**Background**

A floor-preparation contractor grinds and levels concrete in warehouses, car parks and open yards. Walking behind a heavy grinder all day exposes its crews to dust, noise and vibration. It wants a self-propelled floor grinding robot that a supervising operator runs by radio from a distance, ready for automatic lane following. It will run a fleet and sell the rest to partner firms: 40 machines a year.

**Goals**

- Grind a lane 1,000 mm wide, wet or dry, with 18.5 kW of grinding power.
- Tool speed adjustable from 350 to 1,100 rpm.
- At least 500 kg on the tools without ballast. The grinding head must also stand 1,250 kg, for owners who add ballast later.
- Travel at 12 m/min or more, and climb 4 % while grinding.
- Carry at least 40 litres of water.
- Let one person change the tools without lying on the floor, and never under a load held only by oil or a cable.
- Move about a site with the tools clear of the floor.

**Constraints**

- Pass an opening 1,300 mm wide and 2,000 mm high when ready to work; length at most 2,100 mm without the supply lead.
- Mass at most 1,600 kg with the tank empty, for the contractor's tail lifts.
- Supply: 400 V three-phase through a 63 A, five-pole IEC 60309 connector.
- Takes the contractor's trapezoid diamond shoes with three M6 holes, and a 76 mm suction hose.
- Outdoor use, with wet slurry and abrasive dust.
- Stop and hold-to-run functions to ISO 13849, PL d.
- Production cost aim: 45,000 euros.
- The maker is a machine builder with plate, tube, machining, welding, painting and electronics departments. Its regular suppliers cover castings, forgings, gears, heat treatment, plastics, rubber, sheet forming, hydraulics and printed parts.

# The design

Heights are from the floor. Distances fore and aft are from the head's centre, positive to the rear.

## What the brief turns into

Three cases size the machine: grinding with the head pressed on the floor, holding the head up for a tool change, and pushing forward with the tools stalled. Ballast is a fourth case for the head alone: 1,250 kg over six discs is about 2,050 N each.

## Decisions

**1. Six small discs on a turning carrier.** One 1,000 mm plate would hardly cut near its centre. Six 240 mm discs on radii of 380 and 300 mm span 2 × (380 + 120) = 1,000 mm. The shoes sit 97.2 mm out, so that their diamonds also end 120 mm from each disc's centre; at 94 mm they would end at 117 mm and cut only about 994 mm. At least 26 mm stays between neighbouring discs, and 19 mm between their shoes.

**2. One motor and hardened gears.** Six motors would need power through a rotating joint, and belts would run close to slurry. A sun of 18 teeth drives three idlers of 84, and each drives two disc gears of 27. Each idler shaft also carries an 18-tooth pinion that rolls round a fixed gear of 84, so the carrier needs no motor of its own. Its ratio is 1 − 84²/18² = −20.8. At 1,470 rpm the carrier turns backwards at 71 rpm and the discs forwards at 956 rpm. An inverter covers 350 to 1,100 rpm with about 18 to 58 Hz.

**3. A gear case built from plate.** A cast case needs patterns that 40 a year would repay slowly, so the cost aim decides for two laser-cut S355 plates and a rolled wall. Twelve pillars set the 51 mm room and squeeze each 4 mm gasket by 0.8 mm. Nine like housings each take two 32006 tapered bearings, with a spacer lapped to set the end play.

**4. Discs that follow the floor.** The head pivots fore and aft only. A bonded rubber ring above each disc takes up cross fall. Under ballast it sees 2,050 N / 12,100 mm² = 0.17 MPa. Three pins stand free in slots and take the drive if the bond fails. Tool plates hang on keyholes and magnets, so they come off by hand. The drive disc keeps the shoes' screws in: its finger recesses are 34 mm wide and leave it about 3 mm over the nearest heads, where 44 mm would bare one head of each shoe.

**5. The head is the third support.** A castor beside the head would steal tool load. With two driven wheels and the head on the floor, balance puts an estimated 620 to 650 kg on the tools. Built-in ballast to reach 1,250 kg would add about 600 kg, taking 1,313 kg past the 1,600 kg limit. It stays off.

**6. Tank and cabinet sit above the chassis.** The 640 mm cabinet above the motor would reach 1,312 + 640 + 135 for the aerial, or about 2,087 mm: too high. Behind the rear step it would add 295 mm to 1,888 mm: too long. So both ride on the lifting yoke, behind the head.

**7. The head swings up through 90 degrees about a high pivot.** This brings the tools out from underneath. A pivot at beam height, 585 mm, would swing the motor's top back on a radius of about 738 mm, through the tank. At 1,025 mm the cowl's corner sweeps only 314 mm, and the tank starts at 332 mm.

The skirt's rear edge sweeps 1,150 mm, which is 125 mm below the floor. The yoke therefore lifts first; its 12 degrees raise the pivot by 132 mm.

**8. Sliding feet keep it standing.** With the head up, two wheels cannot balance. Two feet slide out 180 mm and tip the robot back 14.5 degrees. A 215 mm arm swung down about the heel would put its roller 524 mm back. The slide puts it at 280 mm, an estimated 185 mm ahead of the centre of mass. The arms must pass outside the skirt, yet the opening allows only 650 mm a side; they sit on lines 530 mm from the middle.

**9. Hydraulics for the slow, heavy axes.** Forces are at 140 bar; the head is taken as about 600 kg.

| Axis | Needed | Available |
|---|---|---|
| Lift | 600 × 9.81 × 0.68 = 4.0 kN m to raise the head; about 5.5 kN m, estimated, to hold it swung up; plus yoke and water | 43.6 kN × 0.229 m = 10 kN m |
| Tilt, at 90 degrees | about 3.1 kN m, estimated | 2 × 17.6 kN × 0.104 m = 3.7 kN m |
| Each foot | about 4.6 kN, estimated | 11.2 kN; roller rated 700 kg |

With the head out in front, a yoke beam taken as a plain cantilever sees 2.94 kN × 1.12 m = 3.3 kN m. On about 27 cm³ that is about 120 MPa, in S355. Post, link and upright close a truss that relieves it.

Lock valves on the tilt cylinders shut in the oil. Before anyone reaches for the tools, two steel struts are pinned over the rods, so the tilt no longer depends on oil. The lift and the feet still do.

**10. A motor for each wheel.** Wheel speed steers. Stalled tools drag about 2.5 kN at a friction of 0.4; slope and rolling add 0.65 kN. The gearmotors give 2 × 275 / 0.2 = 2.75 kN rated and 5.5 kN peak. Pushing through takes 3.15 kN, so only the peak covers it. With about 680 kg on the tyres it also needs a friction of 3.15 / 6.7 = 0.47, which isn't shown on wet slurry. At 70 degrees/s the robot makes 14.7 m/min.

**11. Dust, water and guarding.** A 4 mm aluminium cover reaches to 20 mm above the floor as a rigid guard. A neoprene skirt hangs outside it and can rise 14 mm, more than the 10 mm segments wear. The 46-litre tank sits in a tray with a 120 mm back, which holds it while the yoke leans.

**12. Cables, hoses and interlocks.** The supply lead is clamped at the console before it loops to the inlet. The motor cable and the water hose loop past the tilt pivot between tied points. Three steel oil pipes run forward along the chassis; hoses make the other links. Two junction boxes gather the front sensors.

A safety relay reads two-channel stops and position sensors. The head swings up only with the front bow off, the lift up and the feet right out; the tools run only with the head down and the feet in. A safety edge guards the gap under the cabinet, which closes to about 28 mm.

An intake fan and an exhaust fan cool the cabinet: 150 m³/h at a 13 K rise carries away about 650 W.

## Making

- **Chassis, deck and carrier plates:** laser-cut S355, with seats bored and holes drilled afterwards.
- **Yoke, posts and bow:** sawn S355 tube, welded. Sleeves carry bolt load across hollow tubes.
- **Cradle:** welded first, then its ring and motor plate are faced and bored, with 2 mm allowed on each, and its pivot bosses line-bored.
- **Housings and hubs:** turned C45.
- **Gears:** 16MnCr5, hobbed, case-hardened, bores ground. Idler keyway, timing hole and tooth lie in line.
- **Cabinet:** folded 2 mm DC01 with 4 mm ends.
- **Cover:** spun. **Tank:** rotomoulded HDPE; its simple tool suits 40 a year.
- **Bow noses:** printed PA12, as 80 a year do not repay a mould.
- **Bought:** motor, inverter, gearmotors, cylinders, valves, bearings, batteries, safety devices, castor and diamond shoes.

## Assembly and service

1. Build the bearing cartridges and fit the gears. Hold the idlers with setting pins, then close the carrier.
2. Add the deck and fixed gear, draw the pins and plug their holes.
3. Fit cover, coupling, cradle, motor and tools.
4. Weld the chassis; fit wheel drives, lift cylinder, power pack and batteries.
5. Pin on the yoke; add the feet and tank.
6. Roll in the head, bring the posts in from both sides, shim and pin the pivots.
7. Add cabinet, console, pipes, hoses and cables, then the bow.

Batteries leave through a rear hatch. A cabinet door opens onto the breakers. For site moves a stowed castor plugs into the bow and holds the tools up.

## Check against the brief

- **Lane:** met; the diamonds end 120 mm from each disc's centre, and 2 × (380 + 120) = 1,000 mm.
- **Power:** met, 18.5 kW.
- **Tool speed:** met, 300 to 1,300 rpm.
- **Tool load, 500 kg:** to be tested; estimate 620 to 650 kg.
- **Head load, 1,250 kg:** missed in part. The head's strength is to be tested, and no ballast mount is provided. It needs one, with a switch that bars feet, lift and swing while weights are on: each roller has only 700 − 4,600 / 9.81 = 231 kg to spare, and the tilt 3.7 − 3.1 = 0.6 kN m. Room for about 600 kg of weights is still to be shown.
- **Travel and slope:** speed met, 14.7 m/min; grip and drag on 4 % to be tested.
- **Water:** met, 46 litres.
- **Tool change:** missed in part. The tools come out in front and struts hold the tilt on steel, but the lift and the feet still stand on oil. A steel prop must hold the lift up and a pin must hold each foot out, all set before the head swings; their sizes have to be worked out. The head's middle then stands about 1.75 m up and a disc as high as 2.1 m, so a step, or a way to turn each disc down within one person's reach, must be worked out too. Stability to be tested.
- **Site moves:** met in layout; the castor reaches 101 mm below the tools and so lifts their rear edge by 101 × 325 / 1,505 = 22 mm; to be tested.
- **Opening and length:** met, about 1,170 wide, 1,495 high and 1,888 mm long.
- **Mass:** to be weighed; 1,313 kg specified and about 1,377 kg estimated from the parts, both inside the limit.
- **Supply, shoes and suction hose:** supply met, with a 63 A, five-pole IEC 60309 inlet; hose met, on a 76.1 mm port. Each shoe gets three M6 screws, but their spacing must be checked against the contractor's own shoes.
- **Outdoor use:** to be tested.
- **PL d:** to be validated.
- **Cost:** not costed; parts and hours must be added up against the 45,000 euros before release. Plate, tube and bought drives serve it.

Weak spots I accept:

- The feet stand outside the lane, leaving about 95 mm unground along a wall on one side and 75 mm on the other.
- An arm passes the skirt by an estimated 7 mm at the lower stops.
- Of the hydraulic axes, tilt has the smallest force margin.

Two I do not accept. Stalled tools on a slope need more than the wheel drives' rated thrust: stronger gearmotors would not add grip, so the board must stop travel when the tools stall. And only one foot carries an edge sensor and nothing detects obstacles, so the robot needs supervision. It travels only while the operator, with the robot and its path in sight, holds the radio's stick; with no stick held, the safety relay shuts off the wheel drives. Automatic lane following stays locked until the robot itself detects people and open edges.

The model that follows does not yet have the ballast mount with its switch, the lift's prop, the feet's pins, the means to reach the upper discs or the stop of travel when the tools stall. Please hold its release until they are in it, and until they, the shoes and the radio's stick are tested.

design.py (build123d, millimetres) builds the pieces and their assembly, and ends with product, the parts list, where each made piece names the folder of its shop programs. Its other words: bodies: what moves as one, the first standing still; joins: how the copies of a body hold; joints: a tree, each at 0 in the pose drawn; stops: copies that meet at the end of a range; loops: pins that close a linkage; couples: gears, screws, belts and cables; rolls: how it runs on the floor; rocks: how it rocks; order: each copy with the way it comes from, and how far; show: about six seconds of the product at work; along: threaded on before the wire is fixed; yearly: how many are made in a year; spec: the ratings, loads, sizes and flows of such a product; drives: what moves each axis; tools: tool points with their payload; harnesses: wires and cables with their ends, holds and runs, cut to length; tolerances: datums, sizes and fits that matter, by piece. Part 1 of 7:

FILE: design.py
"""Floor grinding robot: a six-disc planetary head, 1000 wide, that swings in a lifting yoke on a two-wheeled chassis."""
from functools import cache
from math import acos, asin, atan2, cos, degrees, dist, pi, radians, sin, sqrt, tan

from build123d import *


# ---------------------------------------------------------------- standards
PITCH = {3: 0.5, 4: 0.7, 5: 0.8, 6: 1, 8: 1.25, 10: 1.5, 12: 1.75, 16: 2}
TAP_DRILL = {3: 2.5, 4: 3.3, 5: 4.2, 6: 5, 8: 6.8, 10: 8.5, 12: 10.2, 16: 14}
CLEAR = {3: 3.4, 4: 4.5, 5: 5.5, 6: 6.6, 8: 9, 10: 11, 12: 13.5}
DRILL_POINT = 0.3
EDGE_BREAK = 0.3  # at 45 degrees, on the cut edges of large plates and long tubes that a hand meets; small pieces are tumbled
SEAT, BALL_SEAT, PRESS, SLIP, RUN = 0.02, 0.01, 0.06, 0.04, 0.08  # roller and ball bearing seats, pressed bush, small spigot, large spigot or greased pivot
GEAR_KEY, SUN_KEY, LONG_KEY = (8, 7, 20, 4), (10, 8, 32, 5), (10, 8, 45, 5)  # DIN 6885 B, A and A: width, height, length, depth
GEAR_KEY_SEAT = (*GEAR_KEY[:2], GEAR_KEY[2] + GEAR_KEY[0], GEAR_KEY[3])  # its round ends lie beyond the key's square ones
HUB_WAY = 3.3
O_CORD, O_GROOVE, LEAD_IN, BONDED_SEAL = 2, (2.65, 1.5), 1.5, (16, 10.7, 1.5)  # ISO 3601-2 groove: width, depth; length of its 30 degree lead-in; outside, bore, thickness

# ---------------------------------------------------------------- axes, as (x, z); the robot drives toward -x
AXLE, LIFT, TILT = (825, 200), (680, 585), (0, 1025)
LIFT_RANGE, TILT_RANGE, LEG_STROKE = [-2, 12], [-1.5, 90], 180
LIFT_EYE, LIFT_ANCHOR = (670, 350), (935, 350)
TILT_EYE, TRUNNION, TILT_CYLINDER_Y = (-293, 1035), (-178, 870), 228
LIFT_BORE, TILT_BORE, ARM_BORE, TILT_BARREL, ARM_BARREL = (63, 32, 57), (40, 22, 291), (32, 20, LEG_STROKE), (-270, 144), (34, 378)  # bore, rod, stroke; ends of the tube
PIN_D, BUSH_D, PIVOT_D, PIVOT_BUSH_D = 25, 32, 40, 48
GE40, PIVOT_SEAT, SHIM_T, CRADLE_BOSS_L, BOSS_SPIGOT = (PIVOT_D, 62, 28, 22), 25, 3, 54, (50, 4)  # ISO 12240-1: bore, outside, inner and outer width
EYE_T, FORK_GAP, LUG_T, LUG_R = 25, 27, 15, 38
EYE_FLOAT = 2.5  # each side of a tilt rod's eye, which follows its post however that is shimmed
FORK_W = FORK_GAP + 2 * LUG_T
ROD_COLLAR, STRUT, STRUT_T, STRUT_PIN = (48, 8), (32, 42, 292), 4, 31  # diameter, thickness; width, depth, length

# ---------------------------------------------------------------- gear head
MODULE, BACKLASH, FACE = 4, 0.2, 25
SUN_TEETH, IDLER_TEETH, DISC_TEETH, PINION_TEETH, FIXED_TEETH = 18, 84, 27, 18, 84  # the discs make 956 rpm at 50 Hz, and 300 to 1300 from 16 to 68 Hz
CARRIER_RATIO = 1 - FIXED_TEETH * IDLER_TEETH / (PINION_TEETH * SUN_TEETH)
IDLER_R, DISC_MESH = MODULE * (SUN_TEETH + IDLER_TEETH) / 2, MODULE * (IDLER_TEETH + DISC_TEETH) / 2
WORKING_WIDTH, DISC_D = 1000, 240
DISC_RADII, SECTORS = ((WORKING_WIDTH - DISC_D) / 2, 300), (0, 120, 240)
SHOE_H, DISC_Z, COUPLING_Z, RUBBER_Z, DRIVER_Z, SPINDLE_Z = 18, 24, 34, 46, 61, 69
TOOL_BORE, SEGMENT_H, SHOE_R, SHOE_SCREWS = 90, 10, 97.2, [(-13, 0), (12, -18), (12, 18)]
COUPLING_D, COUPLING_BORE, DISC_PCD, DRIVER_PCD, KEYHOLE_PCD, KEYHOLE_TURN = 160, 90, 125, 60, 200, 11
CARRIER_R, CARRIER_T, WALL_R, LOWER_Z, GEAR_Z, UPPER_Z, UPPER_T = 450, 10, 442, 132, 156, 193, 12
ROOM_Z, CARRIER_TOP, GEAR_TOP = LOWER_Z + CARRIER_T, UPPER_Z + UPPER_T, GEAR_Z + FACE
HOUSING_Z, HOUSING_TOP, HOUSING_SPIGOT, HOUSING_PCD, SPINDLE_BEARINGS = 84, 151, 70, 98, (94, 125)
CENTRE_Z, CENTRE_SPIGOT, CENTRE_PCD, HUB_SPIGOT, HUB_PCD = 104, 80, 113, 100, 190
END_CAP = (55, 10)  # its H8 bore to DIN 3760, its width
FIXED_Z, FIXED_BORE, FIXED_PCD, MAIN_BEARINGS, HUB_TOP = 258, 170, 200, (272, 351), 398
INPUT_Z, INPUT_TOP, JAW_HUB, OIL_GASKET, GASKET_SQUEEZE = 126, 460, 56, 4, 0.8
O_RING_Z, TIMING_R, TIMING_D, PIN_SWING = LOWER_Z + CARRIER_T / 2, 143, 9, 5
B32006, B32009, B32016, B6007 = (30, 55, 17), (45, 75, 20), (80, 125, 29), (35, 62, 14)  # bore, outside, width
DECK_R, DECK_Z, DECK_TOP, DECK_BORE = 312, 338, 350, 160
WALL_GAP = OIL_GASKET - GASKET_SQUEEZE
CARRIER_WALL, GUARD = (WALL_R, 4, UPPER_Z - ROOM_Z - 2 * WALL_GAP, 359.9), (272, 4, DECK_Z - CARRIER_TOP - 3, 359.8)  # rolled: inside radius, thickness, height, arc
SHAFT_TIP, GEAR_KEY_Z, PINION_Z, INPUT_KEYS, MAIN_NUT_Z = GEAR_TOP + 10, GEAR_Z + 11, (52, 81), (161, INPUT_TOP - 24), MAIN_BEARINGS[1] + B32016[2]
IDLER_CLAMPS, FIXED_CLAMPS, INPUT_SHOULDER = [(0, -120), (0, 120)], [(135, 0), (0, 135), (-135, 0), (0, -135)], 352

# ---------------------------------------------------------------- cover, cradle and motor
COVER_R, COVER_T, COVER_HEM, COVER_RIM, COVER_FLAT, COVER_HOLE, COVER_PCD = 519, 4, 20, 292, 320, 560, 596
COVER_TOP = DECK_TOP + COVER_T
CONE = degrees(atan2(COVER_TOP - COVER_RIM, COVER_R - COVER_FLAT))
SKIRT_T, SKIRT_Z, SKIRT_TOP, SKIRT_SEAM, STUD_Z, STUDS = 5, 2, 280, 17, 235, range(0, 360, 60)
SKIRT_R, SKIRT_RISE, GUIDE_D = COVER_R + 1, 14, 10
SKIRT = (SKIRT_R, SKIRT_T, SKIRT_TOP - SKIRT_Z, 179.8)
CHAIN_R, NOZZLE_R, NOZZLES = 445, 485, (154, 206)
PORT, PORT_HOLE, PORT_R, PORT_ANGLE = (76.1, 3, 70), 70, 420, 84
FOOT_Z, FOOT_TOP, FOOT_PCD, LANTERN, CHEEK_Y, CHEEK_TOP, GUIDE = 360, 372, 250, (200, 8), 238, 495, (54, 475)
FACING, RING_D, SIGHT_HOLE, SIGHT_Z = 2, 290, 50, 530  # what is faced off the cradle's two seats after welding
RING_CLAMPS, PLATE_CLAMPS = ([(x, y) for y in (-48, 48) for x in (-half, half)] for half in (115, 145))
LANTERN_TOP, MOTOR_PLATE_Z, MOTOR_Z, COWL_Z, MOTOR_TOP, CRADLE_Y, CRADLE_T = 612, 627, 650, 1203, 1320, 178, 20
MOTOR_FLANGE, MOTOR_SPIGOT, MOTOR_PCD, MOTOR_SHAFT = 350, 250, 300, (48, 110)  # IEC 180 B5
CROSSBAR, CROSSBAR_Y, NOSE, NOSE_ROOT, NOSE_ANGLE, CRADLE_TIP = (40, 50), TILT_CYLINDER_Y - EYE_T / 2 - EYE_FLOAT, (30, 45), -180, 31, 60
MOTOR_GLAND, GLAND_WAY = (-192, -142, 1118), (0.4, -0.55, 0.73)

# ---------------------------------------------------------------- yoke, posts and tank; tubes are (w, h, wall)
BEAM, BEAM_Y, BEAM_X = (100, 50, 4), 285, (-150, 722)
BEAM_IN, BEAM_OUT, BEAM_LOW, BEAM_TOP = BEAM_Y - BEAM[1] / 2, BEAM_Y + BEAM[1] / 2, LIFT[1] - BEAM[0] / 2, LIFT[1] + BEAM[0] / 2
CROSS_TUBE, CROSS_X, TIE_TUBE, TIE_X, EAR_Y = (100, 100, 6), 580, (50, 50, 4), 375, 200
UPRIGHT, UPRIGHT_X, UPRIGHT_TOP, TOP_TUBE, RAIL, RAIL_Z = (70, 50, 4), 623, 1325, (70, 50, 6), (80, 40, 5), (780, 1180)
BOW, BOW_CORNER, BOW_FRONT, BOW_LEG_END, LOCK_X, SOCKET, SOCKET_L = (35, 90, 4), -252, (-352, 165), -28, -112, (80, 80, 5), 130
POST, LINK, LINK_END, BOSS_D, BOSS_L, BLOCK, HORN_T = (50, 50, 5), (35, 35, 4), 1272, 85, 60, 70, 25
SADDLE_X, SADDLE_T, SADDLE_BOLTS, LINK_PLATE_T = (-48, 118), 6, (5, 65), 12
BOLT_SLEEVE, LINK_SLEEVE = (22, 4), (20, 4)  # diameter and wall
TANK_X, TANK_Y, TANK_TOP, TANK_WALL, NECK_X, OUTLET, FILLER = (332, 581), 200, 1215, 5, 498, (465, 60), (512, 1163)
TRAY_T, STAY_Y, GUIDE_Y, LOCK_D, LOCK_BOSS, UNLOCKED, BOW_AWAY = 3, 120, 290, 12, 20, 9, 1120
TRAY_RIM, TRAY_BACK = 48, 120  # the high back holds the full tank while the yoke leans back for a tool change
STRIP, STRIP_SCREWS, BOW_SWITCH_X, SOCKET_PIN = (118, 60, 2.5), (-100, -18), -70, 35
CASTOR_TUBE, CASTOR_ARM, CASTOR_LEG, CASTOR_PLATE_T, STOWAGE = (65, 65, 4), 305, 475, 10, (955, 492)
G_HALF, OUTLET_L = (20.955, 1.814), 22  # G1/2

# ---------------------------------------------------------------- chassis, wheels and supports
SIDE_Y, SIDE_T, CHASSIS_TOP, FLOOR_Z, FLOOR_T, WALL_T = 335, 15, 535, 115, 25, 20
SIDE_OUT = SIDE_Y + SIDE_T
FRONT_X, BULKHEAD_X, REAR_X, SHELF_Z, HOOD_X, HOOD_TOP = 620, 980, 1203, 180, (745, 1194), 610
BAND_T, BAND_Z, SIDE_TAIL = 4, 450, [(1252, 450), (1238, CHASSIS_TOP)]
COLUMN_T, COLUMN_SHIM, CONSOLE_TOP, CONSOLE_X, CONSOLE_TUBE, STEP_TUBE = 15, 5, 1025, 1210, (60, 100, 8), (120, 50, 4)
COLUMN_OUT = SIDE_Y - COLUMN_SHIM
COLUMN_Y = COLUMN_OUT - COLUMN_T
COLUMN_BOLTS = [(1115, 514), (1221, 514), (1090, 362), (1176, 362)]
TYRE_D, TYRE_Y, RIM_D, WHEEL_FACE, WHEEL_PCD = 400, (380, 490), 208, 448, 124
AXLE_HOUSING_D, AXLE_HOUSING_Y, AXLE_PCD, DRIVE_PCD, AXLE_BEARINGS = 160, 255, 185, 140, (278, 338)
AXLE_TIP, AXLE_KEY_Y, AXLE_THREAD = 205, 233, 261
LEG_Y, LEG_LEAN, LEG_FOOT, LEG_SLEEVE, LEG_TUBE, LEG_MOUTH, SLEEVE_L, LEG_L = 530, 77, (482, 305), (70, 70, 4), (60, 60, 4), 8, 200, 340  # the arms pass outside the skirt at any lift
LEG_SLIDE, HEEL, HEEL_D = (50, 50, 6), (524, 148), 40
OUTRIGGER, OUTRIGGER_AT, LEG_EYE = (50, 50, 6), 165, (292, 78)
ARM_L, ARM_SLOPE, ARM_R, ARM_T, ARM_GAP, ARM_EYE, ROLLER_D = 215, 18.5, 45, 10, 60, (-150, 83), 100
PIPE_D, PIPE_WALL, PIPE_BEND, PIPE_TOP = 12, 1.5, 30, 1060
PIPE_NUT, NUT_STEP, HOSE_NUT, HOSE_PITCH = 22, 20, 14, 30  # ISO 8434-1 12L nuts stand in steps, hose nuts a spanner's jaw apart
PIPE_Y = -SIDE_OUT - PIPE_D / 2
PIPES = {"Tilt pipe": [(778, 671), (925, 596), (1068, 596), (1108, 900), (1066, 1005), (1066, PIPE_TOP + NUT_STEP)],
         "Support pipe": [(745, 642), (921, 576), (1090, 576), (1129, 905), (1098, 1000), (1098, PIPE_TOP)],
         "Return pipe": [(820, 588), (917, 556), (1114, 556), (1154, 886), (1130, 985), (1130, PIPE_TOP - NUT_STEP)]}

# ---------------------------------------------------------------- cabinet
CABINET_X, CABINET_Y, CABINET_Z, SHEET, ROOF_T = (738, 1033), 310, (720, 1360), 2, 4
PANEL_X, PANEL_T, DOOR_X, FRAME_T, GASKET_T = 750, 5, 1045, 6, 6
DOOR_GAP = DOOR_X - SHEET - FRAME_T - CABINET_X[1]
DOOR_Y, DOOR_Z, DOOR_T, DOOR_LAP, DOOR_SWING = 278, (1112, 1338), 4, 18, 90  # it swings out above the console
DOOR_IN = DOOR_X + DOOR_GAP
DOOR_OUT = DOOR_IN + DOOR_T
GEAR_X = PANEL_X + PANEL_T
VENT, KEY_SWITCH, RECEIVER, ISOLATOR = (908, 1257), (808, 1028), (836, 875), (971, 830)  # on the near wall
INTAKE = (915, 850)  # on the far wall
BEACON, STOP_BUTTON, INLET_GLAND, NAVIGATOR = (936, -230), (927, 0), (803, -230), (785, 70)  # on the roof
INLET = (640, -366)
BOARD, BOARD_AT = (160, 100, 1.6), (-130, 1020)
SHELF_T = 6
SAFETY_EDGE, EDGE_X, EDGE_LEAD = (15, 25), (810, 1016), (1008.5, -30)  # width and height, ends, the way of its lead
GUARD_RAIL = ([(124, SHELF_T), (124, 132), (8, 169)], 22, 2, 44)  # path, diameter, wall, bend radius


# ---------------------------------------------------------------- features that many pieces share
def polar(radius, degrees, about=(0, 0)):
    return (about[0] + radius * cos(radians(degrees)), about[1] + radius * sin(radians(degrees)))


def circle_of(diameter, count, first=0, about=(0, 0)):
    return [polar(diameter / 2, first + 360 * k / count, about) for k in range(count)]


def grid(xs, ys):
    return [(x, y) for x in xs for y in ys]


def heading(a, b):
    return degrees(atan2(b[1] - a[1], b[0] - a[0]))


def swung(point, angle, origin=(0, 0)):
    """A point of a frame that stands at origin, turned by angle."""
    return polar(point[1], angle + 90, polar(point[0], angle, origin))


def outline(*corners, on=Plane.XY):
    """A face through corners (x, y) or (x, y, radius)."""
    with BuildSketch(mode=Mode.PRIVATE) as face:
        Polygon(*[c[:2] for c in corners], align=None)
        for x, y, radius in (c for c in corners if len(c) == 3):
            fillet(face.vertices().sort_by_distance((x, y, 0))[0], radius)
    return on * face.sketch


def slab(thickness, *corners, on=Plane.XY, mode=Mode.ADD):
    extrude(outline(*corners, on=on), thickness, dir=on.z_dir, mode=mode)


def block(xs, ys, zs, radius=0, mode=Mode.ADD):
    """A box between limits, its edges along z rounded."""
    corners = [(xs[0], ys[0]), (xs[1], ys[0]), (xs[1], ys[1]), (xs[0], ys[1])]
    slab(zs[1] - zs[0], *[(*c, radius) if radius else c for c in corners], on=Plane.XY.offset(zs[0]), mode=mode)


def boss(d, z0, z1, spots=((0, 0),), on=Plane.XY, mode=Mode.ADD):
    with Locations(*[on.location * Pos(x, y, (z0 + z1) / 2) for x, y in spots]):
        Cylinder(d / 2, abs(z1 - z0), mode=mode)


def holes(d, spots=((0, 0),), z0=-1500, z1=1500, on=Plane.XY):
    boss(d, z0, z1, spots, on, Mode.SUBTRACT)


def seam(xs, ys, z, radius, on=Plane.XY):
    """The joint between a case and its lid: a groove of 1 all round."""
    case, core = (outline(*[(xs[a] + i * (1 - 2 * a), ys[b] + i * (1 - 2 * b), radius - i) for a, b in ((0, 0), (1, 0), (1, 1), (0, 1))]) for i in (-3, 1))
    extrude(on.offset(z) * (case - core), 1, dir=on.z_dir, mode=Mode.SUBTRACT)


def hexagon(across_flats, z0, z1, on=Plane.XY, mode=Mode.ADD):
    slab(z1 - z0, *circle_of(across_flats / cos(radians(30)), 6), on=on.offset(z0), mode=mode)


def half_section(*corners):
    """The section of a round piece through corners (diameter, z) or (diameter, z, chamfer)."""
    plain, points = [Vector(c[0] / 2, c[1]) for c in corners], []
    for k, corner in enumerate(corners):
        beside = (plain[k - 1], plain[(k + 1) % len(plain)])
        points += [plain[k] + (p - plain[k]).normalized() * corner[2] for p in beside] if len(corner) == 3 else [plain[k]]
    return outline(*[(p.X, p.Y) for p in points], on=Plane.XZ)


def turned(*corners, mode=Mode.ADD):
    revolve(half_section(*corners), Axis.Z, mode=mode)


def ring(outside, bore, z0, z1, edge=0):
    turned(*[(*c, edge) if edge else c for c in ((bore, z0), (outside, z0), (outside, z1), (bore, z1))])


def sunk(section, spots, on):
    tool = Solid.revolve(section.face(), 360, Axis.Z)
    add([on.location * Pos(x, y) * tool for x, y in spots], mode=Mode.SUBTRACT)


def blind_threads(size, depth, spots=((0, 0),), on=Plane.XY):
    """Tapped holes into the face on, with the tap drill's run-out and point."""
    core, drilled = TAP_DRILL[size], depth + 3 * PITCH[size]
    sunk(half_section((0, 0), (size, 0), (size, -depth), (core, -depth), (core, -drilled), (0, -drilled - DRILL_POINT * core)), spots, on)


def countersinks(size, spots, on):
    head, clear = 2.24 * size, CLEAR[size]  # ISO 10642
    sunk(half_section((0, 0), (head, 0), (clear, (clear - head) / 2), (clear, -30), (0, -30)), spots, on)


def keyway(bore, width, depth):
    """DIN 6885 way through a hub, toward +x."""
    block((0, bore / 2 + depth), (-width / 2, width / 2), (-1500, 1500), mode=Mode.SUBTRACT)


def key_seat(d, key, middle):
    """DIN 6885 A seat in a shaft, toward +x."""
    width, _, length, depth = key
    with BuildSketch(Plane.YZ.offset(d / 2 - depth), mode=Mode.PRIVATE) as seat:
        with Locations((0, middle)):
            SlotOverall(length, width, rotation=90)
    extrude(seat.sketch, 10, dir=(1, 0, 0), mode=Mode.SUBTRACT)


def sawn(section, length, mitres=(0, 0), bevels=(0, 0)):
    """Bar (w, h) or EN 10219 tube (w, h, wall) along x from 0; mitres lean its ends across y, bevels across z."""
    with BuildSketch(Plane.YZ.offset(-100), mode=Mode.PRIVATE) as face:
        if len(section) == 2:
            Rectangle(*section)
        else:
            w, h, wall = section
            RectangleRounded(w, h, 2 * wall)
            RectangleRounded(w - 2 * wall, h - 2 * wall, wall, mode=Mode.SUBTRACT)
    extrude(face.sketch, length + 200, dir=(1, 0, 0))
    for x, mitre, bevel, keep in zip((0, length), mitres, bevels, (Keep.TOP, Keep.BOTTOM)):
        split(bisect_by=Plane((x, 0, 0), z_dir=(1, -tan(radians(mitre)), -tan(radians(bevel)))), keep=keep)


def deburr_ends(part):
    """The square ends of a sawn length that stay open to the hand are filed inside and out."""
    chamfer(part.faces().filter_by(Axis.X).edges(), EDGE_BREAK)


def folded(xs, ys, t, flanges, radius=None, filed=False):
    """Sheet on z = 0 between outside limits, with square flanges {"+x": height, ...} folded up and open corners; filed: their rims and ends are broken."""
    r = radius or t
    back = {edge: (r + t) * (edge in flanges) for edge in ("-x", "+x", "-y", "+y")}
    x0, x1, y0, y1 = xs[0] + back["-x"], xs[1] - back["+x"], ys[0] + back["-y"], ys[1] - back["+y"]
    block((x0, x1), (y0, y1), (0, t))
    roots = {"+x": ((x1, y1), (1, 0), "+y", "-y"), "-x": ((x0, y0), (-1, 0), "-y", "+y"),
             "+y": ((x0, y1), (0, 1), "-x", "+x"), "-y": ((x1, y0), (0, -1), "+x", "-x")}
    for edge, height in flanges.items():
        corner, out, before, after = roots[edge]
        first, last = t * (before in flanges), t * (after in flanges)
        plane = Plane((*corner, 0), x_dir=(*out, 0), z_dir=(out[1], -out[0], 0)).offset(first)
        with BuildSketch(plane, mode=Mode.PRIVATE) as bend:
            with BuildLine():
                CenterArc((0, r + t), r + t, -90, 90)
                Polyline((r + t, r + t), (r + t, height), (r, height), (r, r + t))
                CenterArc((0, r + t), r, -90, 90)
                Line((0, 0), (0, t))
            make_face()
        flange = Solid.extrude(bend.sketch.face(), plane.z_dir * ((y1 - y0 if out[0] else x1 - x0) - first - last))
        if filed:
            root, rim = flange.faces().sort_by(Axis((0, 0, 0), plane.x_dir))[0], flange.faces().sort_by(Axis.Z)[-1]
            cut_faces = [rim, *flange.faces().filter_by(plane)]
            flange = flange.chamfer(EDGE_BREAK, None, [edge for edge in flange.edges() if edge not in root.edges() and any(edge in face.edges() for face in cut_faces)])
        add(flange)


def arc_slots(pcd, swing, width, t):
    """Three slots on a circle, each reaching swing degrees both ways."""
    with BuildSketch(mode=Mode.PRIVATE) as slots:
        for angle in SECTORS:
            SlotArc(Edge.make_three_point_arc(*[polar(pcd / 2, angle + s * swing) for s in (-1, 0, 1)]), width)
    extrude(slots.sketch, t, dir=(0, 0, 1), mode=Mode.SUBTRACT)


def o_groove(spigot):
    """The corners of the O-ring's groove in a housing's spigot, from below."""
    (width, depth), z = O_GROOVE, O_RING_Z
    return [(spigot, z - width / 2), (spigot - 2 * depth, z - width / 2), (spigot - 2 * depth, z + width / 2), (spigot, z + width / 2)]


def rolled(inside_r, t, height, arc):
    revolve(outline((inside_r, 0), (inside_r + t, 0), (inside_r + t, height), (inside_r, height), on=Plane.XZ), Axis.Z, arc)


def radial(angle, z=0):
    """The plane on the z axis that looks outward at angle."""
    return Plane((0, 0, z), x_dir=(*polar(1, angle + 90), 0), z_dir=(*polar(1, angle), 0))


def facing(point, way):
    return Plane(point, z_dir=way)


def tip_d(teeth):
    return MODULE * (teeth + 2)


def cut_teeth(teeth, z0, z1):
    """Involute gaps of 20 degrees; a tooth stands on +x."""
    pitch_r = MODULE * teeth / 2
    base_r, root_r, out_r = pitch_r * cos(radians(20)), pitch_r - 1.25 * MODULE, pitch_r + 1.1 * MODULE
    involute = lambda r: tan(acos(base_r / r)) - acos(base_r / r)
    half_gap = lambda r: degrees((pi * MODULE / 2 + BACKLASH) / (2 * pitch_r) - involute(pitch_r) + involute(max(r, base_r)))
    start = max(base_r, root_r)
    radii = [start + (out_r - start) * (k / 5) ** 1.5 for k in range(6)]
    with BuildSketch(mode=Mode.PRIVATE) as gap:
        with BuildLine():
            for side in (-1, 1):
                Spline(*[polar(r, side * half_gap(r)) for r in radii])
                if root_r < start:
                    Line(polar(root_r, side * half_gap(start)), polar(start, side * half_gap(start)))
            for r in (root_r, out_r):
                ThreePointArc(polar(r, -half_gap(r)), (r, 0), polar(r, half_gap(r)))
        make_face()
        if teeth < 30:
            fillet(gap.vertices().sort_by(Axis.X)[:2], 0.3 * MODULE + 12 / teeth)  # as the hob's tip leaves it
    gaps = [Pos(0, 0, z0) * Rot(0, 0, 360 * (k + 0.5) / teeth) * gap.face() for k in range(teeth)]
    extrude(gaps, z1 - z0, dir=(0, 0, 1), mode=Mode.SUBTRACT)


# ---------------------------------------------------------------- the parts list: what each piece is, where its copies lie, what carries them
S235, S355, DC01, C45 = "mild steel S235", "structural steel S355", "steel DC01", "steel C45"
ALLOY, GEAR_STEEL, BRONZE, ALUMINIUM = "alloy steel 42CrMo4", "case-hardening steel 16MnCr5", "phosphor bronze", "aluminium 5052-H32"
YELLOW, BLUE, NAVY, PALE, DARK, GREY = "#dcae1e paint", "#1c56a8 paint", "#1b2c58 paint", "#c3c6c3 paint", "#2f363e paint", "#b4bfc3 paint"
ZINC, BLACK = "zinc steel", "black plastic"
PIECES, PLACES, BODIES = {}, {}, {"chassis": []}


def every(*names):
    return [f"{name}-{k + 1}" for name in names for k in range(len(PLACES[name]))]


def share(k, parts, *names):
    """The copies that belong to the k-th of several like groups."""
    return [copy for name in names for copy in every(name)[k * len(PLACES[name]) // parts:(k + 1) * len(PLACES[name]) // parts]]


def enter(name, facts, body, places):
    PIECES[name], PLACES[name] = facts, [p.location if isinstance(p, Plane) else p for p in places]
    bodies = [body] if isinstance(body, str) else body
    for k, carrier in enumerate(bodies):
        BODIES.setdefault(carrier, []).extend(share(k, len(bodies), name))
    return cache


def made(name, material, finish, body, places=(Pos(),)):
    return enter(name, {"folder": name.lower().replace(" ", "_"), "material": material, "finish": finish}, body, places)


def bought(name, what, finish, grams, body, places=(Pos(),), **facts):
    return enter(name, {"bought": what, "finish": finish, "grams": grams, **facts}, body, places)


def standard(name, what, body, places):
    enter(name, {"bought": what}, body, places)


def threads(d, spots, z0, z1, pitch=None, male=False):
    return [{"male": male, "d": d, "pitch": pitch or PITCH[d], "from": [x, y, z0], "to": [x, y, z1]} for x, y in spots]


def sides(body):
    return [f"near {body}", f"far {body}"]


def side(y, at=(0, 0), angle=0):
    """The side view at depth y: x runs back, y up, z toward the near side."""
    return Pos(at[0], y, at[1]) * Rot(90, 0, 0) * Rot(0, 0, angle)


def pair(y, thickness=0, at=(0, 0), angle=0, about=0):
    """Two plates of the side view, their inner faces y from the plane about."""
    return [side(about - y, at, angle), side(about + y + thickness, at, angle)]


def outward(y, spots=((0, 0),)):
    """On both sides, z pointing away from the middle."""
    return [Pos(x, s * y, z) * Rot(-90 * s, 0, 0) for s in (-1, 1) for x, z in spots]


def across(x, z, half):
    return Pos(x, -half, z) * Rot(0, 0, 90)


def crosswise(x, y=0, z=0):
    """The view from behind: x runs to the far side, y up, z back."""
    return Pos(x, y, z) * Plane.YZ.location


def spread(frames, spots, z=0, down=False):
    return [frame * Pos(x, y, z) * Rot(180 * down, 0, 0) for frame in frames for x, y in spots]


HERE, CENTRE, OVER, HANDS = [Pos()], [(0, 0)], Rot(180, 0, 0), [(0, "near", -1), (1, "far", 1)]


# ---------------------------------------------------------------- standard parts
@cache
def make_fastener(what):
    kind, size = what.split(" M")
    d, length = (*map(int, size.split("x")), 0)[:2]
    cap, flats, key = {3: (5.5, 5.5, 2.5), 4: (7, 7, 3), 5: (8.5, 8, 4), 6: (10, 10, 5), 8: (13, 13, 6), 10: (16, 16, 8), 12: (18, 18, 10), 16: (24, 24, 14)}[d]
    with BuildPart() as part:
        if kind == "ISO4762":
            turned((0, -length), (d, -length, 0.5), (d, 0), (cap, 0), (cap, d, d / 10), (0, d))
            hexagon(key, 0.45 * d, d, mode=Mode.SUBTRACT)
        elif kind == "ISO10642":
            turned((0, -length), (d, -length, 0.8), (d, -0.62 * d), (2.24 * d, 0), (0, 0))
            hexagon(0.6 * d, -0.44 * d, 0, mode=Mode.SUBTRACT)
        elif kind == "ISO4017":
            turned((0, -length), (d, -length, 0.6), (d, 0), (0, 0))
            hexagon(flats, 0, 0.63 * d)
        elif kind in ("ISO4032", "ISO4035", "ISO7040"):
            hexagon(flats, 0, d * (0.5 if kind == "ISO4035" else 0.87))
            if kind == "ISO7040":
                boss(0.94 * flats, 0, 1.16 * d)
            holes(d)
        elif kind == "ISO7089":
            bore, outside, t = {5: (5.3, 10, 1), 12: (13, 24, 2.5), 16: (17, 30, 3)}[d]
            ring(outside, bore, 0, t)
    return part.part


def bearing_ring(size, inner, taper=0.2):
    """The inner ring with its rollers or balls, or the outer ring; a cone's wide end is on z = 0."""
    bore, outside, width = size
    race = (bore + outside) / 2 + (3 if inner else 3.1)
    with BuildPart() as part:
        seat = bore if inner else outside
        turned((seat, 0, 1), (race + taper * width, 0), *[(race + 5, width / 2)] * (not taper), (race - taper * width, width), (seat, width, 1))
    return part.part


def back_to_back(frames, levels, size):
    return [frame * at for frame in frames for at in (Pos(0, 0, levels[0]), Pos(0, 0, levels[1] + size[2]) * OVER)]


def lip_seal(shaft, outside, width):
    with BuildPart() as part:
        turned((shaft + 3, 0), (outside, 0, 0.5), (outside, width, 0.5), (outside - 4, width), (outside - 4, 2), (shaft + 6, 2), (shaft + 4, width - 1), (shaft, width - 1), (shaft, width - 3))
    return part.part


def o_ring(bore):
    with BuildPart() as part:
        Torus((bore + O_CORD) / 2, O_CORD / 2)
    return part.part


def locknut(thread, outside, width):
    with BuildPart() as part:
        turned((thread, 0), (outside, 0, 2), (outside, width, 0.5), (thread, width))
        with PolarLocations(outside / 2, 4):
            Box(5, 6, 4 * width, mode=Mode.SUBTRACT)
    return part.part


def parallel_key(key):
    with BuildPart() as part:
        with BuildSketch(Plane.YZ.offset(-key[3])):
            SlotOverall(key[2], key[0], rotation=90)
        extrude(amount=key[1])
    return part.part


def circlip(groove, outside, t):
    with BuildPart() as part:
        ring(outside, groove, 0, t)
        boss(6, 0, t, grid([outside / 2], (-4.5, 4.5)))
        block((0, outside), (-1.5, 1.5), (0, t), mode=Mode.SUBTRACT)
        holes(2, grid([outside / 2], (-4.5, 4.5)))
    return part.part


def spring_clip(wire, radius, *points):
    with BuildPart() as part:
        with BuildLine() as path:
            FilletPolyline(*points, radius=radius)
        with BuildSketch(Plane.YZ.offset(points[0][0])):
            Circle(wire / 2)
        sweep(path=path.wire())
    return part.part


def tube(section, length, mitres=(0, 0)):
    with BuildPart() as part:
        sawn(section, length, mitres)
    return part.part


# ================================================================ gear head
def disc_spot(radius, sector, hand):
    return polar(radius, sector + hand * degrees(acos((IDLER_R ** 2 + radius ** 2 - DISC_MESH ** 2) / (2 * IDLER_R * radius))))


def disc_frame(radius, sector, hand):
    """A spindle's place, turned so that its gear meets the idler's teeth."""
    spot = disc_spot(radius, sector, hand)
    line = heading(polar(IDLER_R, sector), spot)
    return Pos(*spot) * Rot(0, 0, line + 180 + ((line - sector) * IDLER_TEETH + 180) / DISC_TEETH)


DISC_LAYOUT = [(radius, sector, hand) for sector in SECTORS for radius, hand in zip(DISC_RADII, (1, -1))]
DISC_SPOTS, DISC_AT = [disc_spot(*d) for d in DISC_LAYOUT], [disc_frame(*d) for d in DISC_LAYOUT]
IDLER_SPOTS = circle_of(2 * IDLER_R, 3)
IDLER_AT = [Rot(0, 0, a) * Pos(IDLER_R, 0, GEAR_Z + GEAR_TOP) * OVER for a in SECTORS]
HOUSING_AT = [Pos(*s) for s in DISC_SPOTS] + [Pos(*s, GEAR_Z + GEAR_TOP) * OVER for s in IDLER_SPOTS]
DISCS, IDLERS = [f"disc {k + 1}" for k in range(6)], [f"idler {k + 1}" for k in range(3)]
SHAFT_AT, SHAFTS = DISC_AT + IDLER_AT, DISCS + IDLERS
ROTOR_AT, FIXED_AT = Rot(0, 0, 180 / SUN_TEETH), Rot(0, 0, 180 / FIXED_TEETH)
PILLAR_D = 28
PILLARS, DOWELS = circle_of(2 * WALL_R - PILLAR_D - 0.4, 9, 4) + circle_of(380, 3, 60), [polar(410, 62), polar(410, 222)]
FIXED_BOLTS, CARRIER_PLUGS, DECK_PLUG = circle_of(FIXED_PCD, 12, 15), [polar(130, 0), polar(425, 104)], polar(MODULE * FIXED_TEETH / 2 + 12, 165)
TIMING_HOLES, BREATHER = circle_of(2 * (IDLER_R + TIMING_R), 3), polar(140, 60)


def carrier_plate(t, outside, housings, bore, circle, size, plugs):
    """outside: the height of the face from which the spigots go in."""
    with BuildPart() as part:
        boss(2 * CARRIER_R, 0, t)
        for d, spots in ((HOUSING_SPIGOT, housings), (bore, CENTRE)):
            sunk(half_section((0, outside), (d + 2 * LEAD_IN * tan(radians(30)), outside), (d, abs(outside - LEAD_IN)), (d, t - outside), (0, t - outside)), spots, Plane.XY)
        holes(8, [p for spot in housings for p in circle_of(HOUSING_PCD, 6, about=spot)])  # the thread lock seals the tapped holes
        holes(size, circle)
        holes(CLEAR[10], PILLARS)
        holes(12, DOWELS)
        for spot in plugs:
            holes(16, [spot])  # M16 x 1.5
    return part.part


@made("Lower carrier plate", S355, ZINC, "carrier", [Pos(0, 0, LOWER_Z)])
def make_lower_carrier_plate():
    return carrier_plate(CARRIER_T, 0, DISC_SPOTS, CENTRE_SPIGOT, circle_of(CENTRE_PCD, 6), 8, CARRIER_PLUGS)


@made("Upper carrier plate", S355, ZINC, "carrier", [Pos(0, 0, UPPER_Z)])
def make_upper_carrier_plate():
    return carrier_plate(UPPER_T, UPPER_T, IDLER_SPOTS, HUB_SPIGOT, circle_of(HUB_PCD, 8), 10, [*TIMING_HOLES, BREATHER])


@made("Carrier wall", S235, ZINC, "carrier", [Pos(0, 0, ROOM_Z + WALL_GAP)])
def make_carrier_wall():  # holds 10 litres of VG 320 oil: at rest the gears stand in it, and spun out it makes a ring that the idlers dip 20 into
    with BuildPart() as part:
        rolled(*CARRIER_WALL)  # both edges are ground flat once the seam is welded
    return part.part


@made("Carrier gasket", "rubber NBR", "black rubber", "carrier", [Pos(0, 0, z) for z in (ROOM_Z, UPPER_Z - OIL_GASKET)])
def make_carrier_gasket():  # the pillars locate it and set its squeeze
    with BuildPart() as part:
        ring(2 * CARRIER_R, 2 * WALL_R - 6, 0, OIL_GASKET)
        holes(PILLAR_D + 0.2, PILLARS)
    return part.part


@made("Carrier pillar", C45, "blackened steel", "carrier", spread(HERE, PILLARS, ROOM_Z))
def make_carrier_pillar():
    height = UPPER_Z - ROOM_Z
    with BuildPart() as part:
        turned((0, 0), (PILLAR_D, 0, 0.5), (PILLAR_D, height, 0.5), (0, height))
        blind_threads(10, 17, on=Plane.XY.offset(height))
        blind_threads(10, 17, on=Plane.YX)
    return part.part


@made("Bearing housing", C45, ZINC, "carrier", HOUSING_AT)
def make_bearing_housing():
    cup, (low, high), spigot = B32006[1] - SEAT, SPINDLE_BEARINGS, HOUSING_SPIGOT - SLIP
    with BuildPart() as part:
        turned((cup, HOUSING_Z, 1), (78, HOUSING_Z, 1), (78, LOWER_Z - 10), (116, LOWER_Z - 10, 1), (116, LOWER_Z, 0.5), (spigot, LOWER_Z), *o_groove(spigot),
               (spigot, HOUSING_TOP, 1), (cup, HOUSING_TOP, 1), (cup, high), (49, high), (49, low + B32006[2]), (cup, low + B32006[2]))
        holes(CLEAR[8], circle_of(HOUSING_PCD, 6))
    return part.part


def cartridge_shaft():
    """From the seal's land up: the cones' seat, a sliding seat for the gear, a relief, and M25 x 1.5 for the locknut."""
    seat, gear = B32006[0] + SEAT, B32006[0] - SEAT
    return [(40, SPINDLE_BEARINGS[0], 1), (seat, SPINDLE_BEARINGS[0]), (seat, ROOM_Z), (29, ROOM_Z), (29, ROOM_Z + 3), (gear, ROOM_Z + 3), (gear, GEAR_TOP - 2, 0.5),
            (22.8, GEAR_TOP - 2), (22.8, GEAR_TOP + 1), (25, GEAR_TOP + 1), (25, SHAFT_TIP, 1), (0, SHAFT_TIP)]


@made("Spindle", ALLOY, "steel", DISCS, DISC_AT)
def make_spindle():
    with BuildPart() as part:
        turned((0, SPINDLE_Z - 5), (24.7, SPINDLE_Z - 5, 1), (24.7, SPINDLE_Z), (78, SPINDLE_Z, 0.5), (78, SPINDLE_Z + 13, 0.5), (40, SPINDLE_Z + 13), *cartridge_shaft())
        holes(8, circle_of(DRIVER_PCD, 4, 45))
        key_seat(B32006[0], GEAR_KEY_SEAT, GEAR_KEY_Z)
    return part.part


@made("Pinion shaft", GEAR_STEEL, "steel", IDLERS, IDLER_AT)
def make_pinion_shaft():  # hobbed from its key seat, which lies under the middle of a tooth within 0.05 degrees
    (low, high), tip = PINION_Z, tip_d(PINION_TEETH)
    with BuildPart() as part:
        turned((0, low), (tip, low, 1), (tip, high, 1), (40, high), *cartridge_shaft())
        cut_teeth(PINION_TEETH, low, high)
        key_seat(B32006[0], GEAR_KEY_SEAT, GEAR_KEY_Z)
    return part.part


@made("Cone spacer", C45, "steel", SHAFTS, spread(SHAFT_AT, CENTRE, SPINDLE_BEARINGS[0] + B32006[2]))
def make_cone_spacer():  # lapped at assembly to suit its pair of bearings, for 0.02 to 0.05 of end play with the locknut tight
    with BuildPart() as part:
        ring(38, B32006[0] + 0.2, 0, SPINDLE_BEARINGS[1] - SPINDLE_BEARINGS[0] - B32006[2], 0.5)
    return part.part


@made("Gear spacer", C45, "blackened steel", SHAFTS, spread(SHAFT_AT, CENTRE, ROOM_Z))
def make_gear_spacer():  # on a pinion shaft the inner seal runs on it
    with BuildPart() as part:
        ring(40, B32006[0] + 0.1, 0, GEAR_Z - ROOM_Z, 0.8)
    return part.part


@made("Disc gear", GEAR_STEEL, "steel", DISCS, spread(DISC_AT, CENTRE, GEAR_Z))
def make_disc_gear():
    with BuildPart() as part:
        ring(tip_d(DISC_TEETH), B32006[0], 0, FACE, 1)
        cut_teeth(DISC_TEETH, 0, FACE)
        keyway(B32006[0], GEAR_KEY[0], HUB_WAY)
    return part.part


@made("Idler gear", GEAR_STEEL, "steel", IDLERS, spread(IDLER_AT, CENTRE, GEAR_Z))
def make_idler_gear():  # hobbed on a keyed arbor: keyway, timing hole and the middle of a tooth lie in line within 0.05 degrees
    with BuildPart() as part:
        ring(tip_d(IDLER_TEETH), B32006[0], 0, FACE)
        holes(66, circle_of(180, 6))
        holes(CLEAR[8], IDLER_CLAMPS)
        holes(TIMING_D, [(TIMING_R, 0)])
        cut_teeth(IDLER_TEETH, 0, FACE)
        keyway(B32006[0], GEAR_KEY[0], HUB_WAY)
    return part.part


@made("Sun gear", GEAR_STEEL, "steel", "rotor", [ROTOR_AT])
def make_sun_gear():
    bore, tip = B6007[0], tip_d(SUN_TEETH)
    with BuildPart() as part:
        turned((bore, ROOM_Z, 1), (50, ROOM_Z, 1), (50, GEAR_Z), (tip, GEAR_Z, 1), (tip, GEAR_TOP, 1), (bore, GEAR_TOP, 1))
        cut_teeth(SUN_TEETH, GEAR_Z, GEAR_TOP)
        keyway(bore, SUN_KEY[0], HUB_WAY)
    return part.part


@made("Fixed gear", GEAR_STEEL, "steel", "head", [FIXED_AT * Pos(0, 0, FIXED_Z)])
def make_fixed_gear():
    with BuildPart() as part:
        ring(tip_d(FIXED_TEETH), FIXED_BORE, 0, FACE)
        holes(CLEAR[10], FIXED_BOLTS)
        holes(CLEAR[8], FIXED_CLAMPS)
        cut_teeth(FIXED_TEETH, 0, FACE)
    return part.part


@made("Input shaft", ALLOY, "steel", "rotor", [ROTOR_AT])
def make_input_shaft():
    seat, shoulder = B6007[0] + BALL_SEAT, INPUT_SHOULDER
    with BuildPart() as part:
        turned((0, INPUT_Z), (seat, INPUT_Z, 1), (seat, GEAR_TOP), (40, GEAR_TOP, 0.3), (40, shoulder, 0.3), (seat, shoulder), (seat, INPUT_TOP, 1), (0, INPUT_TOP))
        for z in INPUT_KEYS:
            key_seat(B6007[0], SUN_KEY, z)
    return part.part


@made("Input spacer", C45, "blackened steel", "rotor", [Pos(0, 0, INPUT_SHOULDER + B6007[2])])
def make_input_spacer():  # the coupling's hub seats on it, clear above the carrier hub
    with BuildPart() as part:
        ring(44, B6007[0] + 0.2, 0, INPUT_TOP - JAW_HUB - INPUT_SHOULDER - B6007[2], 0.5)
    return part.part


@made("Centre housing", C45, ZINC, "carrier")
def make_centre_housing():  # open below, so that an anvil backs the lower bearing's inner ring while the input shaft, and later its upper bearing, are pressed home
    floor, spigot = ROOM_Z - B6007[2], CENTRE_SPIGOT - SLIP
    with BuildPart() as part:
        turned((END_CAP[0], CENTRE_Z, 1), (94, CENTRE_Z, 2), (94, LOWER_Z - 10), (132, LOWER_Z - 10, 1), (132, LOWER_Z, 0.5), (spigot, LOWER_Z), *o_groove(spigot), (spigot, ROOM_Z, 1),
               (B6007[1] - BALL_SEAT, ROOM_Z, 0.5), (B6007[1] - BALL_SEAT, floor), (END_CAP[0], floor))
        holes(CLEAR[8], circle_of(CENTRE_PCD, 6))
    return part.part


@made("Carrier hub", C45, "steel", "carrier")
def make_carrier_hub():
    seat, spigot, nut, floor = B32016[0] + SEAT, HUB_SPIGOT - RUN, MAIN_NUT_Z, INPUT_SHOULDER - 1.5  # the upper input bearing floats
    with BuildPart() as part:
        turned((55, UPPER_Z + 1, 1), (spigot, UPPER_Z + 1, 1), (spigot, CARRIER_TOP), (HUB_PCD + 28, CARRIER_TOP, 0.5), (HUB_PCD + 28, CARRIER_TOP + 23, 1), (100, CARRIER_TOP + 23, 3),
               (100, MAIN_BEARINGS[0], 1), (seat, MAIN_BEARINGS[0]), (seat, nut - 3, 1), (72, nut - 3), (72, nut + 1), (75, nut + 1), (75, HUB_TOP, 1.3),  # M75 x 2
               (B6007[1] + SEAT, HUB_TOP, 0.5), (B6007[1] + SEAT, floor), (55, floor))
        holes(CLEAR[10], circle_of(HUB_PCD, 8))
    return part.part


@made("Motor hub", C45, ZINC, "head", [FIXED_AT])
def make_motor_hub():
    cup, (low, high), gear, spigot = B32016[1] - SEAT, MAIN_BEARINGS, FIXED_BORE - SLIP, DECK_BORE - RUN
    with BuildPart() as part:
        turned((cup, FIXED_Z, 1), (gear, FIXED_Z, 1), (gear, FIXED_Z + FACE), (228, FIXED_Z + FACE, 1), (228, DECK_Z, 1), (spigot, DECK_Z), (spigot, MAIN_NUT_Z, 1),
               (cup, MAIN_NUT_Z, 1), (cup, high), (114, high), (114, low + B32016[2]), (cup, low + B32016[2]))
        holes(CLEAR[10], FIXED_BOLTS)
    return part.part


@made("Deck", S355, PALE, "head", [Pos(0, 0, DECK_Z)])
def make_deck():
    with BuildPart() as part:
        ring(2 * DECK_R, DECK_BORE, 0, DECK_TOP - DECK_Z)
        holes(10, [swung(p, 180 / FIXED_TEETH) for p in FIXED_BOLTS])
        holes(12, circle_of(FOOT_PCD, 8))
        holes(16, [DECK_PLUG])  # M16 x 1.5
        holes(8, circle_of(COVER_PCD, 8, 22.5) + [WATER_TEE])
    return part.part


@made("Gear guard", S235, PALE, "head", [Pos(0, 0, DECK_Z - GUARD[2])])
def make_gear_guard():
    with BuildPart() as part:
        rolled(*GUARD)
    return part.part


DRIVE_PINS, SHOES = circle_of(DISC_PCD, 3), [Rot(0, 0, KEYHOLE_TURN + 30 + 60 * k) * Pos(SHOE_R, 0) for k in range(6)]
SHOE_HOLES = [(at.position.X, at.position.Y) for at in spread(SHOES, SHOE_SCREWS)]


@made("Coupling plate", S235, ZINC, DISCS, spread(DISC_AT, CENTRE, DRIVER_Z))
def make_coupling_plate():
    with BuildPart() as part:
        ring(COUPLING_D, 25, 0, SPINDLE_Z - DRIVER_Z)
        holes(CLEAR[8], circle_of(DRIVER_PCD, 4, 45))
        arc_slots(DISC_PCD, PIN_SWING, 10, SPINDLE_Z - DRIVER_Z)
    return part.part


@made("Coupling rubber", "rubber CR", "black rubber", DISCS, spread(DISC_AT, CENTRE, RUBBER_Z))
def make_coupling_rubber():
    with BuildPart() as part:
        ring(COUPLING_D - 4, COUPLING_BORE, 0, DRIVER_Z - RUBBER_Z)
        arc_slots(DISC_PCD, PIN_SWING, 11, DRIVER_Z - RUBBER_Z)
    return part.part


@made("Coupling ring", S235, ZINC, DISCS, DISC_AT)
def make_coupling_ring():  # its spigot centres the drive disc and, below that, the tool plate
    outside, spigot, bore = COUPLING_D - 2, TOOL_BORE - 0.4, 76
    with BuildPart() as part:
        turned((bore, SHOE_H - 2, 0.5), (spigot, SHOE_H - 2, 2), (spigot, COUPLING_Z), (outside, COUPLING_Z, 0.5), (outside, RUBBER_Z, 0.5), (bore, RUBBER_Z, 0.5))
        holes(10, circle_of(DISC_PCD, 3, 60))
        holes(6, DRIVE_PINS)
    return part.part


@bought("Drive pin, thread lock", "shoulder screw ISO 7379 8 x 25, M6", "blackened steel", 17, DISCS, spread(DISC_AT, DRIVE_PINS, RUBBER_Z), threads=threads(6, CENTRE, 0, -11, male=True))
def make_drive_pin():  # three stand free in slots until the rubber is wound to 340 N m; they drive and keep the ring should the bond fail
    with BuildPart() as part:
        turned((0, -11), (6, -11, 0.5), (6, 0), (8, 0), (8, 25), (13, 25), (13, 30.5, 0.5), (0, 30.5))
        hexagon(4, 27, 31, mode=Mode.SUBTRACT)
    return part.part

@made("Drive disc", S355, ZINC, DISCS, spread(DISC_AT, CENTRE, DISC_Z))
def make_drive_disc():
    r, t = KEYHOLE_PCD / 2, COUPLING_Z - DISC_Z
    funnel = [(-4, -8), (-7.5, -1.5), (-7.5, 1.5), (-4, 8), (4, 8), (7.5, 1.5), (7.5, -1.5), (4, -8)]  # off the circle, degrees along it: each mouth tapers into its slots
    with BuildPart() as part:
        boss(DISC_D, 0, t)
        arc_slots(KEYHOLE_PCD, KEYHOLE_TURN, 8.6, t)
        for angle in SECTORS:
            slab(t, *[polar(r + off, angle + along) for off, along in funnel], mode=Mode.SUBTRACT)
        holes(TOOL_BORE)
        holes(34, circle_of(DISC_D + 8, 6, 30))  # fingers reach behind the tool plate, and the disc still laps the shoe screws' heads
        holes(20.2, circle_of(KEYHOLE_PCD, 3, 60))
        countersinks(10, circle_of(DISC_PCD, 3, 60), Plane(OVER))
    return part.part


@made("Tool plate", S355, ZINC, DISCS, spread(DISC_AT, CENTRE, SHOE_H))
def make_tool_plate():
    with BuildPart() as part:
        ring(DISC_D, TOOL_BORE, 0, DISC_Z - SHOE_H)
        holes(6, circle_of(KEYHOLE_PCD, 3, KEYHOLE_TURN))
        countersinks(6, SHOE_HOLES, Plane.XY.offset(DISC_Z - SHOE_H))
    return part.part


@bought("Diamond shoe", "trapezoid diamond grinding shoe with three M6 holes, two metal-bonded segments, 30 grit", "#c0281e paint", 190, DISCS,
        [at * shoe for at in DISC_AT for shoe in SHOES], material=S235, threads=threads(6, SHOE_SCREWS, SHOE_H, SEGMENT_H))
def make_diamond_shoe():
    with BuildPart() as part:
        slab(SHOE_H - SEGMENT_H, (-23, -19), (23, -27), (23, 27), (-23, 19), on=Plane.XY.offset(SEGMENT_H))
        holes(6, SHOE_SCREWS)
        for y in (-14, 4):
            block((-18, 22), (y, y + 10), (0, SEGMENT_H))
    return part.part


@bought("Tool stud, thread lock", "shoulder screw DIN 923 M6 x 12", "steel", 10, DISCS, spread(DISC_AT, circle_of(KEYHOLE_PCD, 3, KEYHOLE_TURN), DISC_Z), threads=threads(6, CENTRE, 0, -9, male=True))
def make_tool_stud():  # the drag of grinding turns it to the end of its keyhole, in either direction
    with BuildPart() as part:
        turned((0, -9), (6, -9, 0.5), (6, 0), (8, 0), (8, 12), (13, 12), (13, 15.1, 0.5), (0, 15.1))
        block((-7, 7), (-0.8, 0.8), (13.5, 16), mode=Mode.SUBTRACT)
    return part.part


@bought("Tool magnet", "flat pot magnet ferrite 20 x 6, 30 N, 200 C", ZINC, 10, DISCS, spread(DISC_AT, circle_of(KEYHOLE_PCD, 3, 60), DISC_Z))
def make_tool_magnet():  # three keep a tool plate from turning back to the keyholes' mouths
    with BuildPart() as part:
        boss(20, 0, 6)
    return part.part


def screw_plug():
    with BuildPart() as part:
        turned((0, -12), (16, -12, 1), (16, 0), (21, 0), (21, 3, 0.5), (0, 3))
        hexagon(8, -4.5, 3, mode=Mode.SUBTRACT)
    return part.part


@bought("Grease plug", "screw plug DIN 908 M16 x 1.5 with seal", ZINC, 22, "head", [Pos(*DECK_PLUG, DECK_TOP)], threads=threads(16, CENTRE, 0, -12, 1.5, True))
def make_grease_plug():  # over the fixed gear, whose teeth run at 1.7 m/s
    return screw_plug()


@bought("Oil plug", "magnetic screw plug DIN 908 M16 x 1.5 with seal", ZINC, 24, "carrier", spread(HERE, CARRIER_PLUGS, LOWER_Z, True), threads=threads(16, CENTRE, 0, -12, 1.5, True))
def make_oil_plug():  # with the head swung up, the inner one fills and the outer one drains
    return screw_plug()


@bought("Timing plug", "screw plug DIN 908 M16 x 1.5 with NBR seal", ZINC, 22, "carrier", spread(HERE, TIMING_HOLES, CARRIER_TOP), threads=threads(16, CENTRE, 0, -12, 1.5, True))
def make_timing_plug():  # until the fixed gear is in mesh, a setting pin screwed in here holds each idler by its timing hole
    return screw_plug()


@bought("Breather", "gearbox breather valve M16 x 1.5 with seal, opens at 0.03 bar", "brass", 45, "carrier", [Pos(*BREATHER, CARRIER_TOP)], threads=threads(16, CENTRE, 0, -12, 1.5, True))
def make_breather():  # inside the spinning ring of oil and between two idlers; it stays shut with the head swung up
    with BuildPart() as part:
        turned((6, -12), (16, -12, 1), (16, 12), (20, 12), (20, 22, 2), (0, 22), (0, 10), (6, 10))
        hexagon(22, 0, 8)
        holes(6, z1=10)
    return part.part


@enter("Housing O-ring", {"bought": "ORING 66x2", "material": "rubber NBR"}, "carrier", spread(HOUSING_AT, CENTRE, O_RING_Z))
def make_housing_o_ring():
    return o_ring(66)


@enter("Centre O-ring", {"bought": "ORING 76x2", "material": "rubber NBR"}, "carrier", [Pos(0, 0, O_RING_Z)])
def make_centre_o_ring():
    return o_ring(76)


@bought("Pillar washer", "bonded sealing washer M10, 10.7 x 16 x 1.5, self-centring", ZINC, 1, "carrier", spread(HERE, PILLARS, LOWER_Z, True) + spread(HERE, PILLARS, CARRIER_TOP), material=S235)
def make_pillar_washer():  # its nitrile lip seals the screw's hole
    with BuildPart() as part:
        ring(*BONDED_SEAL[:2], 0, BONDED_SEAL[2])
    return part.part


@bought("Guard seal", "V-ring seal VA 550 NBR", "black rubber", 480, "head", [Pos(0, 0, CARRIER_TOP)], material="rubber NBR")
def make_guard_seal():  # 495 inside when free, stretched over the gear guard; its lip runs on the carrier and shuts grit out of the fixed gear's room
    d = 2 * (GUARD[0] + GUARD[1]) - 0.4
    with BuildPart() as part:
        turned((d, 6), (d + 28, -0.3), (d + 30, 1.5), (d + 10, 7), (d + 30, 8), (d + 22, 20), (d, 20))
    return part.part


@bought("Spindle cone", "tapered roller bearing 32006 X, 30 x 55 x 17", "steel", 110, SHAFTS, back_to_back(SHAFT_AT, SPINDLE_BEARINGS, B32006))
def make_spindle_cone():
    return bearing_ring(B32006, True)


@bought("Spindle cup", "tapered roller bearing 32006 X, 30 x 55 x 17", "steel", 60, "carrier", back_to_back(SHAFT_AT, SPINDLE_BEARINGS, B32006))
def make_spindle_cup():
    return bearing_ring(B32006, False)


@bought("Main cone", "tapered roller bearing 32016 X, 80 x 125 x 29", "steel", 850, "carrier", back_to_back(HERE, MAIN_BEARINGS, B32016))
def make_main_cone():  # packed with EP2 grease, which the main seal keeps in
    return bearing_ring(B32016, True)


@bought("Main cup", "tapered roller bearing 32016 X, 80 x 125 x 29", "steel", 430, "head", back_to_back(HERE, MAIN_BEARINGS, B32016))
def make_main_cup():
    return bearing_ring(B32016, False)


INPUT_BEARINGS = [Pos(0, 0, z) for z in (ROOM_Z - B6007[2], INPUT_SHOULDER)]


@bought("Input bearing inner", "ball bearing 6007-2RS C3, 35 x 62 x 14", "steel", 70, "rotor", INPUT_BEARINGS)
def make_input_bearing_inner():
    return bearing_ring(B6007, True, 0)


@bought("Input bearing outer", "ball bearing 6007-2RS C3, 35 x 62 x 14", "steel", 85, "carrier", INPUT_BEARINGS)
def make_input_bearing_outer():
    return bearing_ring(B6007, False, 0)


@bought("Spindle seal", "shaft seal 40 x 55 x 7 NBR", "black rubber", 14, "carrier",
        spread(HOUSING_AT, CENTRE, HOUSING_Z + 1) + spread(HOUSING_AT[6:], CENTRE, HOUSING_TOP - 1, True), material="rubber NBR")
def make_spindle_seal():  # the spindles' bearings lie under the oil; the idlers' stand above it, each pair in 15 g of synthetic EP2 grease between two seals
    return lip_seal(40, B32006[1], 7)


@bought("Main seal", "shaft seal 100 x 125 x 12 NBR", "black rubber", 80, "head", [Pos(0, 0, FIXED_Z)], material="rubber NBR")
def make_main_seal():
    return lip_seal(100, B32016[1], 12)


@bought("Centre cap", "sealing end cap 55 x 10, NBR on a steel cup", "black rubber", 30, "carrier", [Pos(0, 0, CENTRE_Z + 1)], material="rubber NBR")
def make_centre_cap():  # shuts the anvil's way before the oil goes in
    d, width = END_CAP
    with BuildPart() as part:
        turned((0, 0), (d, 0, 0.5), (d, width, 1), (d - 5, width), (d - 5, 2), (0, 2))
    return part.part


@bought("Spindle locknut", "locking shaft nut KMK 5, M25 x 1.5", "steel", 28, SHAFTS, spread(SHAFT_AT, CENTRE, GEAR_TOP), threads=threads(25, CENTRE, 0, 9, 1.5))
def make_spindle_locknut():
    return locknut(25, 38, 9)


@bought("Main locknut", "locking shaft nut KMK 15, M75 x 2", "steel", 280, "carrier", [Pos(0, 0, MAIN_NUT_Z)], threads=threads(75, CENTRE, 0, 14, 2))
def make_main_locknut():
    return locknut(75, 98, 14)


@bought("Gear key", "parallel key DIN 6885 B 8 x 7 x 20", "steel", 9, SHAFTS, [at * Pos(B32006[0] / 2, 0, GEAR_KEY_Z) for at in SHAFT_AT])
def make_gear_key():  # square-ended, it bears along its whole length
    width, height, length, depth = GEAR_KEY
    with BuildPart() as part:
        block((-depth, height - depth), (-width / 2, width / 2), (-length / 2, length / 2))
    return part.part


@bought("Input key", "parallel key DIN 6885 A 10 x 8 x 32", "steel", 19, "rotor", [ROTOR_AT * Pos(B6007[0] / 2, 0, z) for z in INPUT_KEYS])
def make_input_key():
    return parallel_key(SUN_KEY)


@enter("Carrier dowel", {"bought": "ISO2338 12x70"}, "carrier", spread(HERE, DOWELS, LOWER_Z + 1.5))
def make_carrier_dowel():  # wetted with sealant at both ends
    with BuildPart() as part:
        turned((0, 0), (12, 0, 1.2), (12, 70, 1.2), (0, 70))
    return part.part
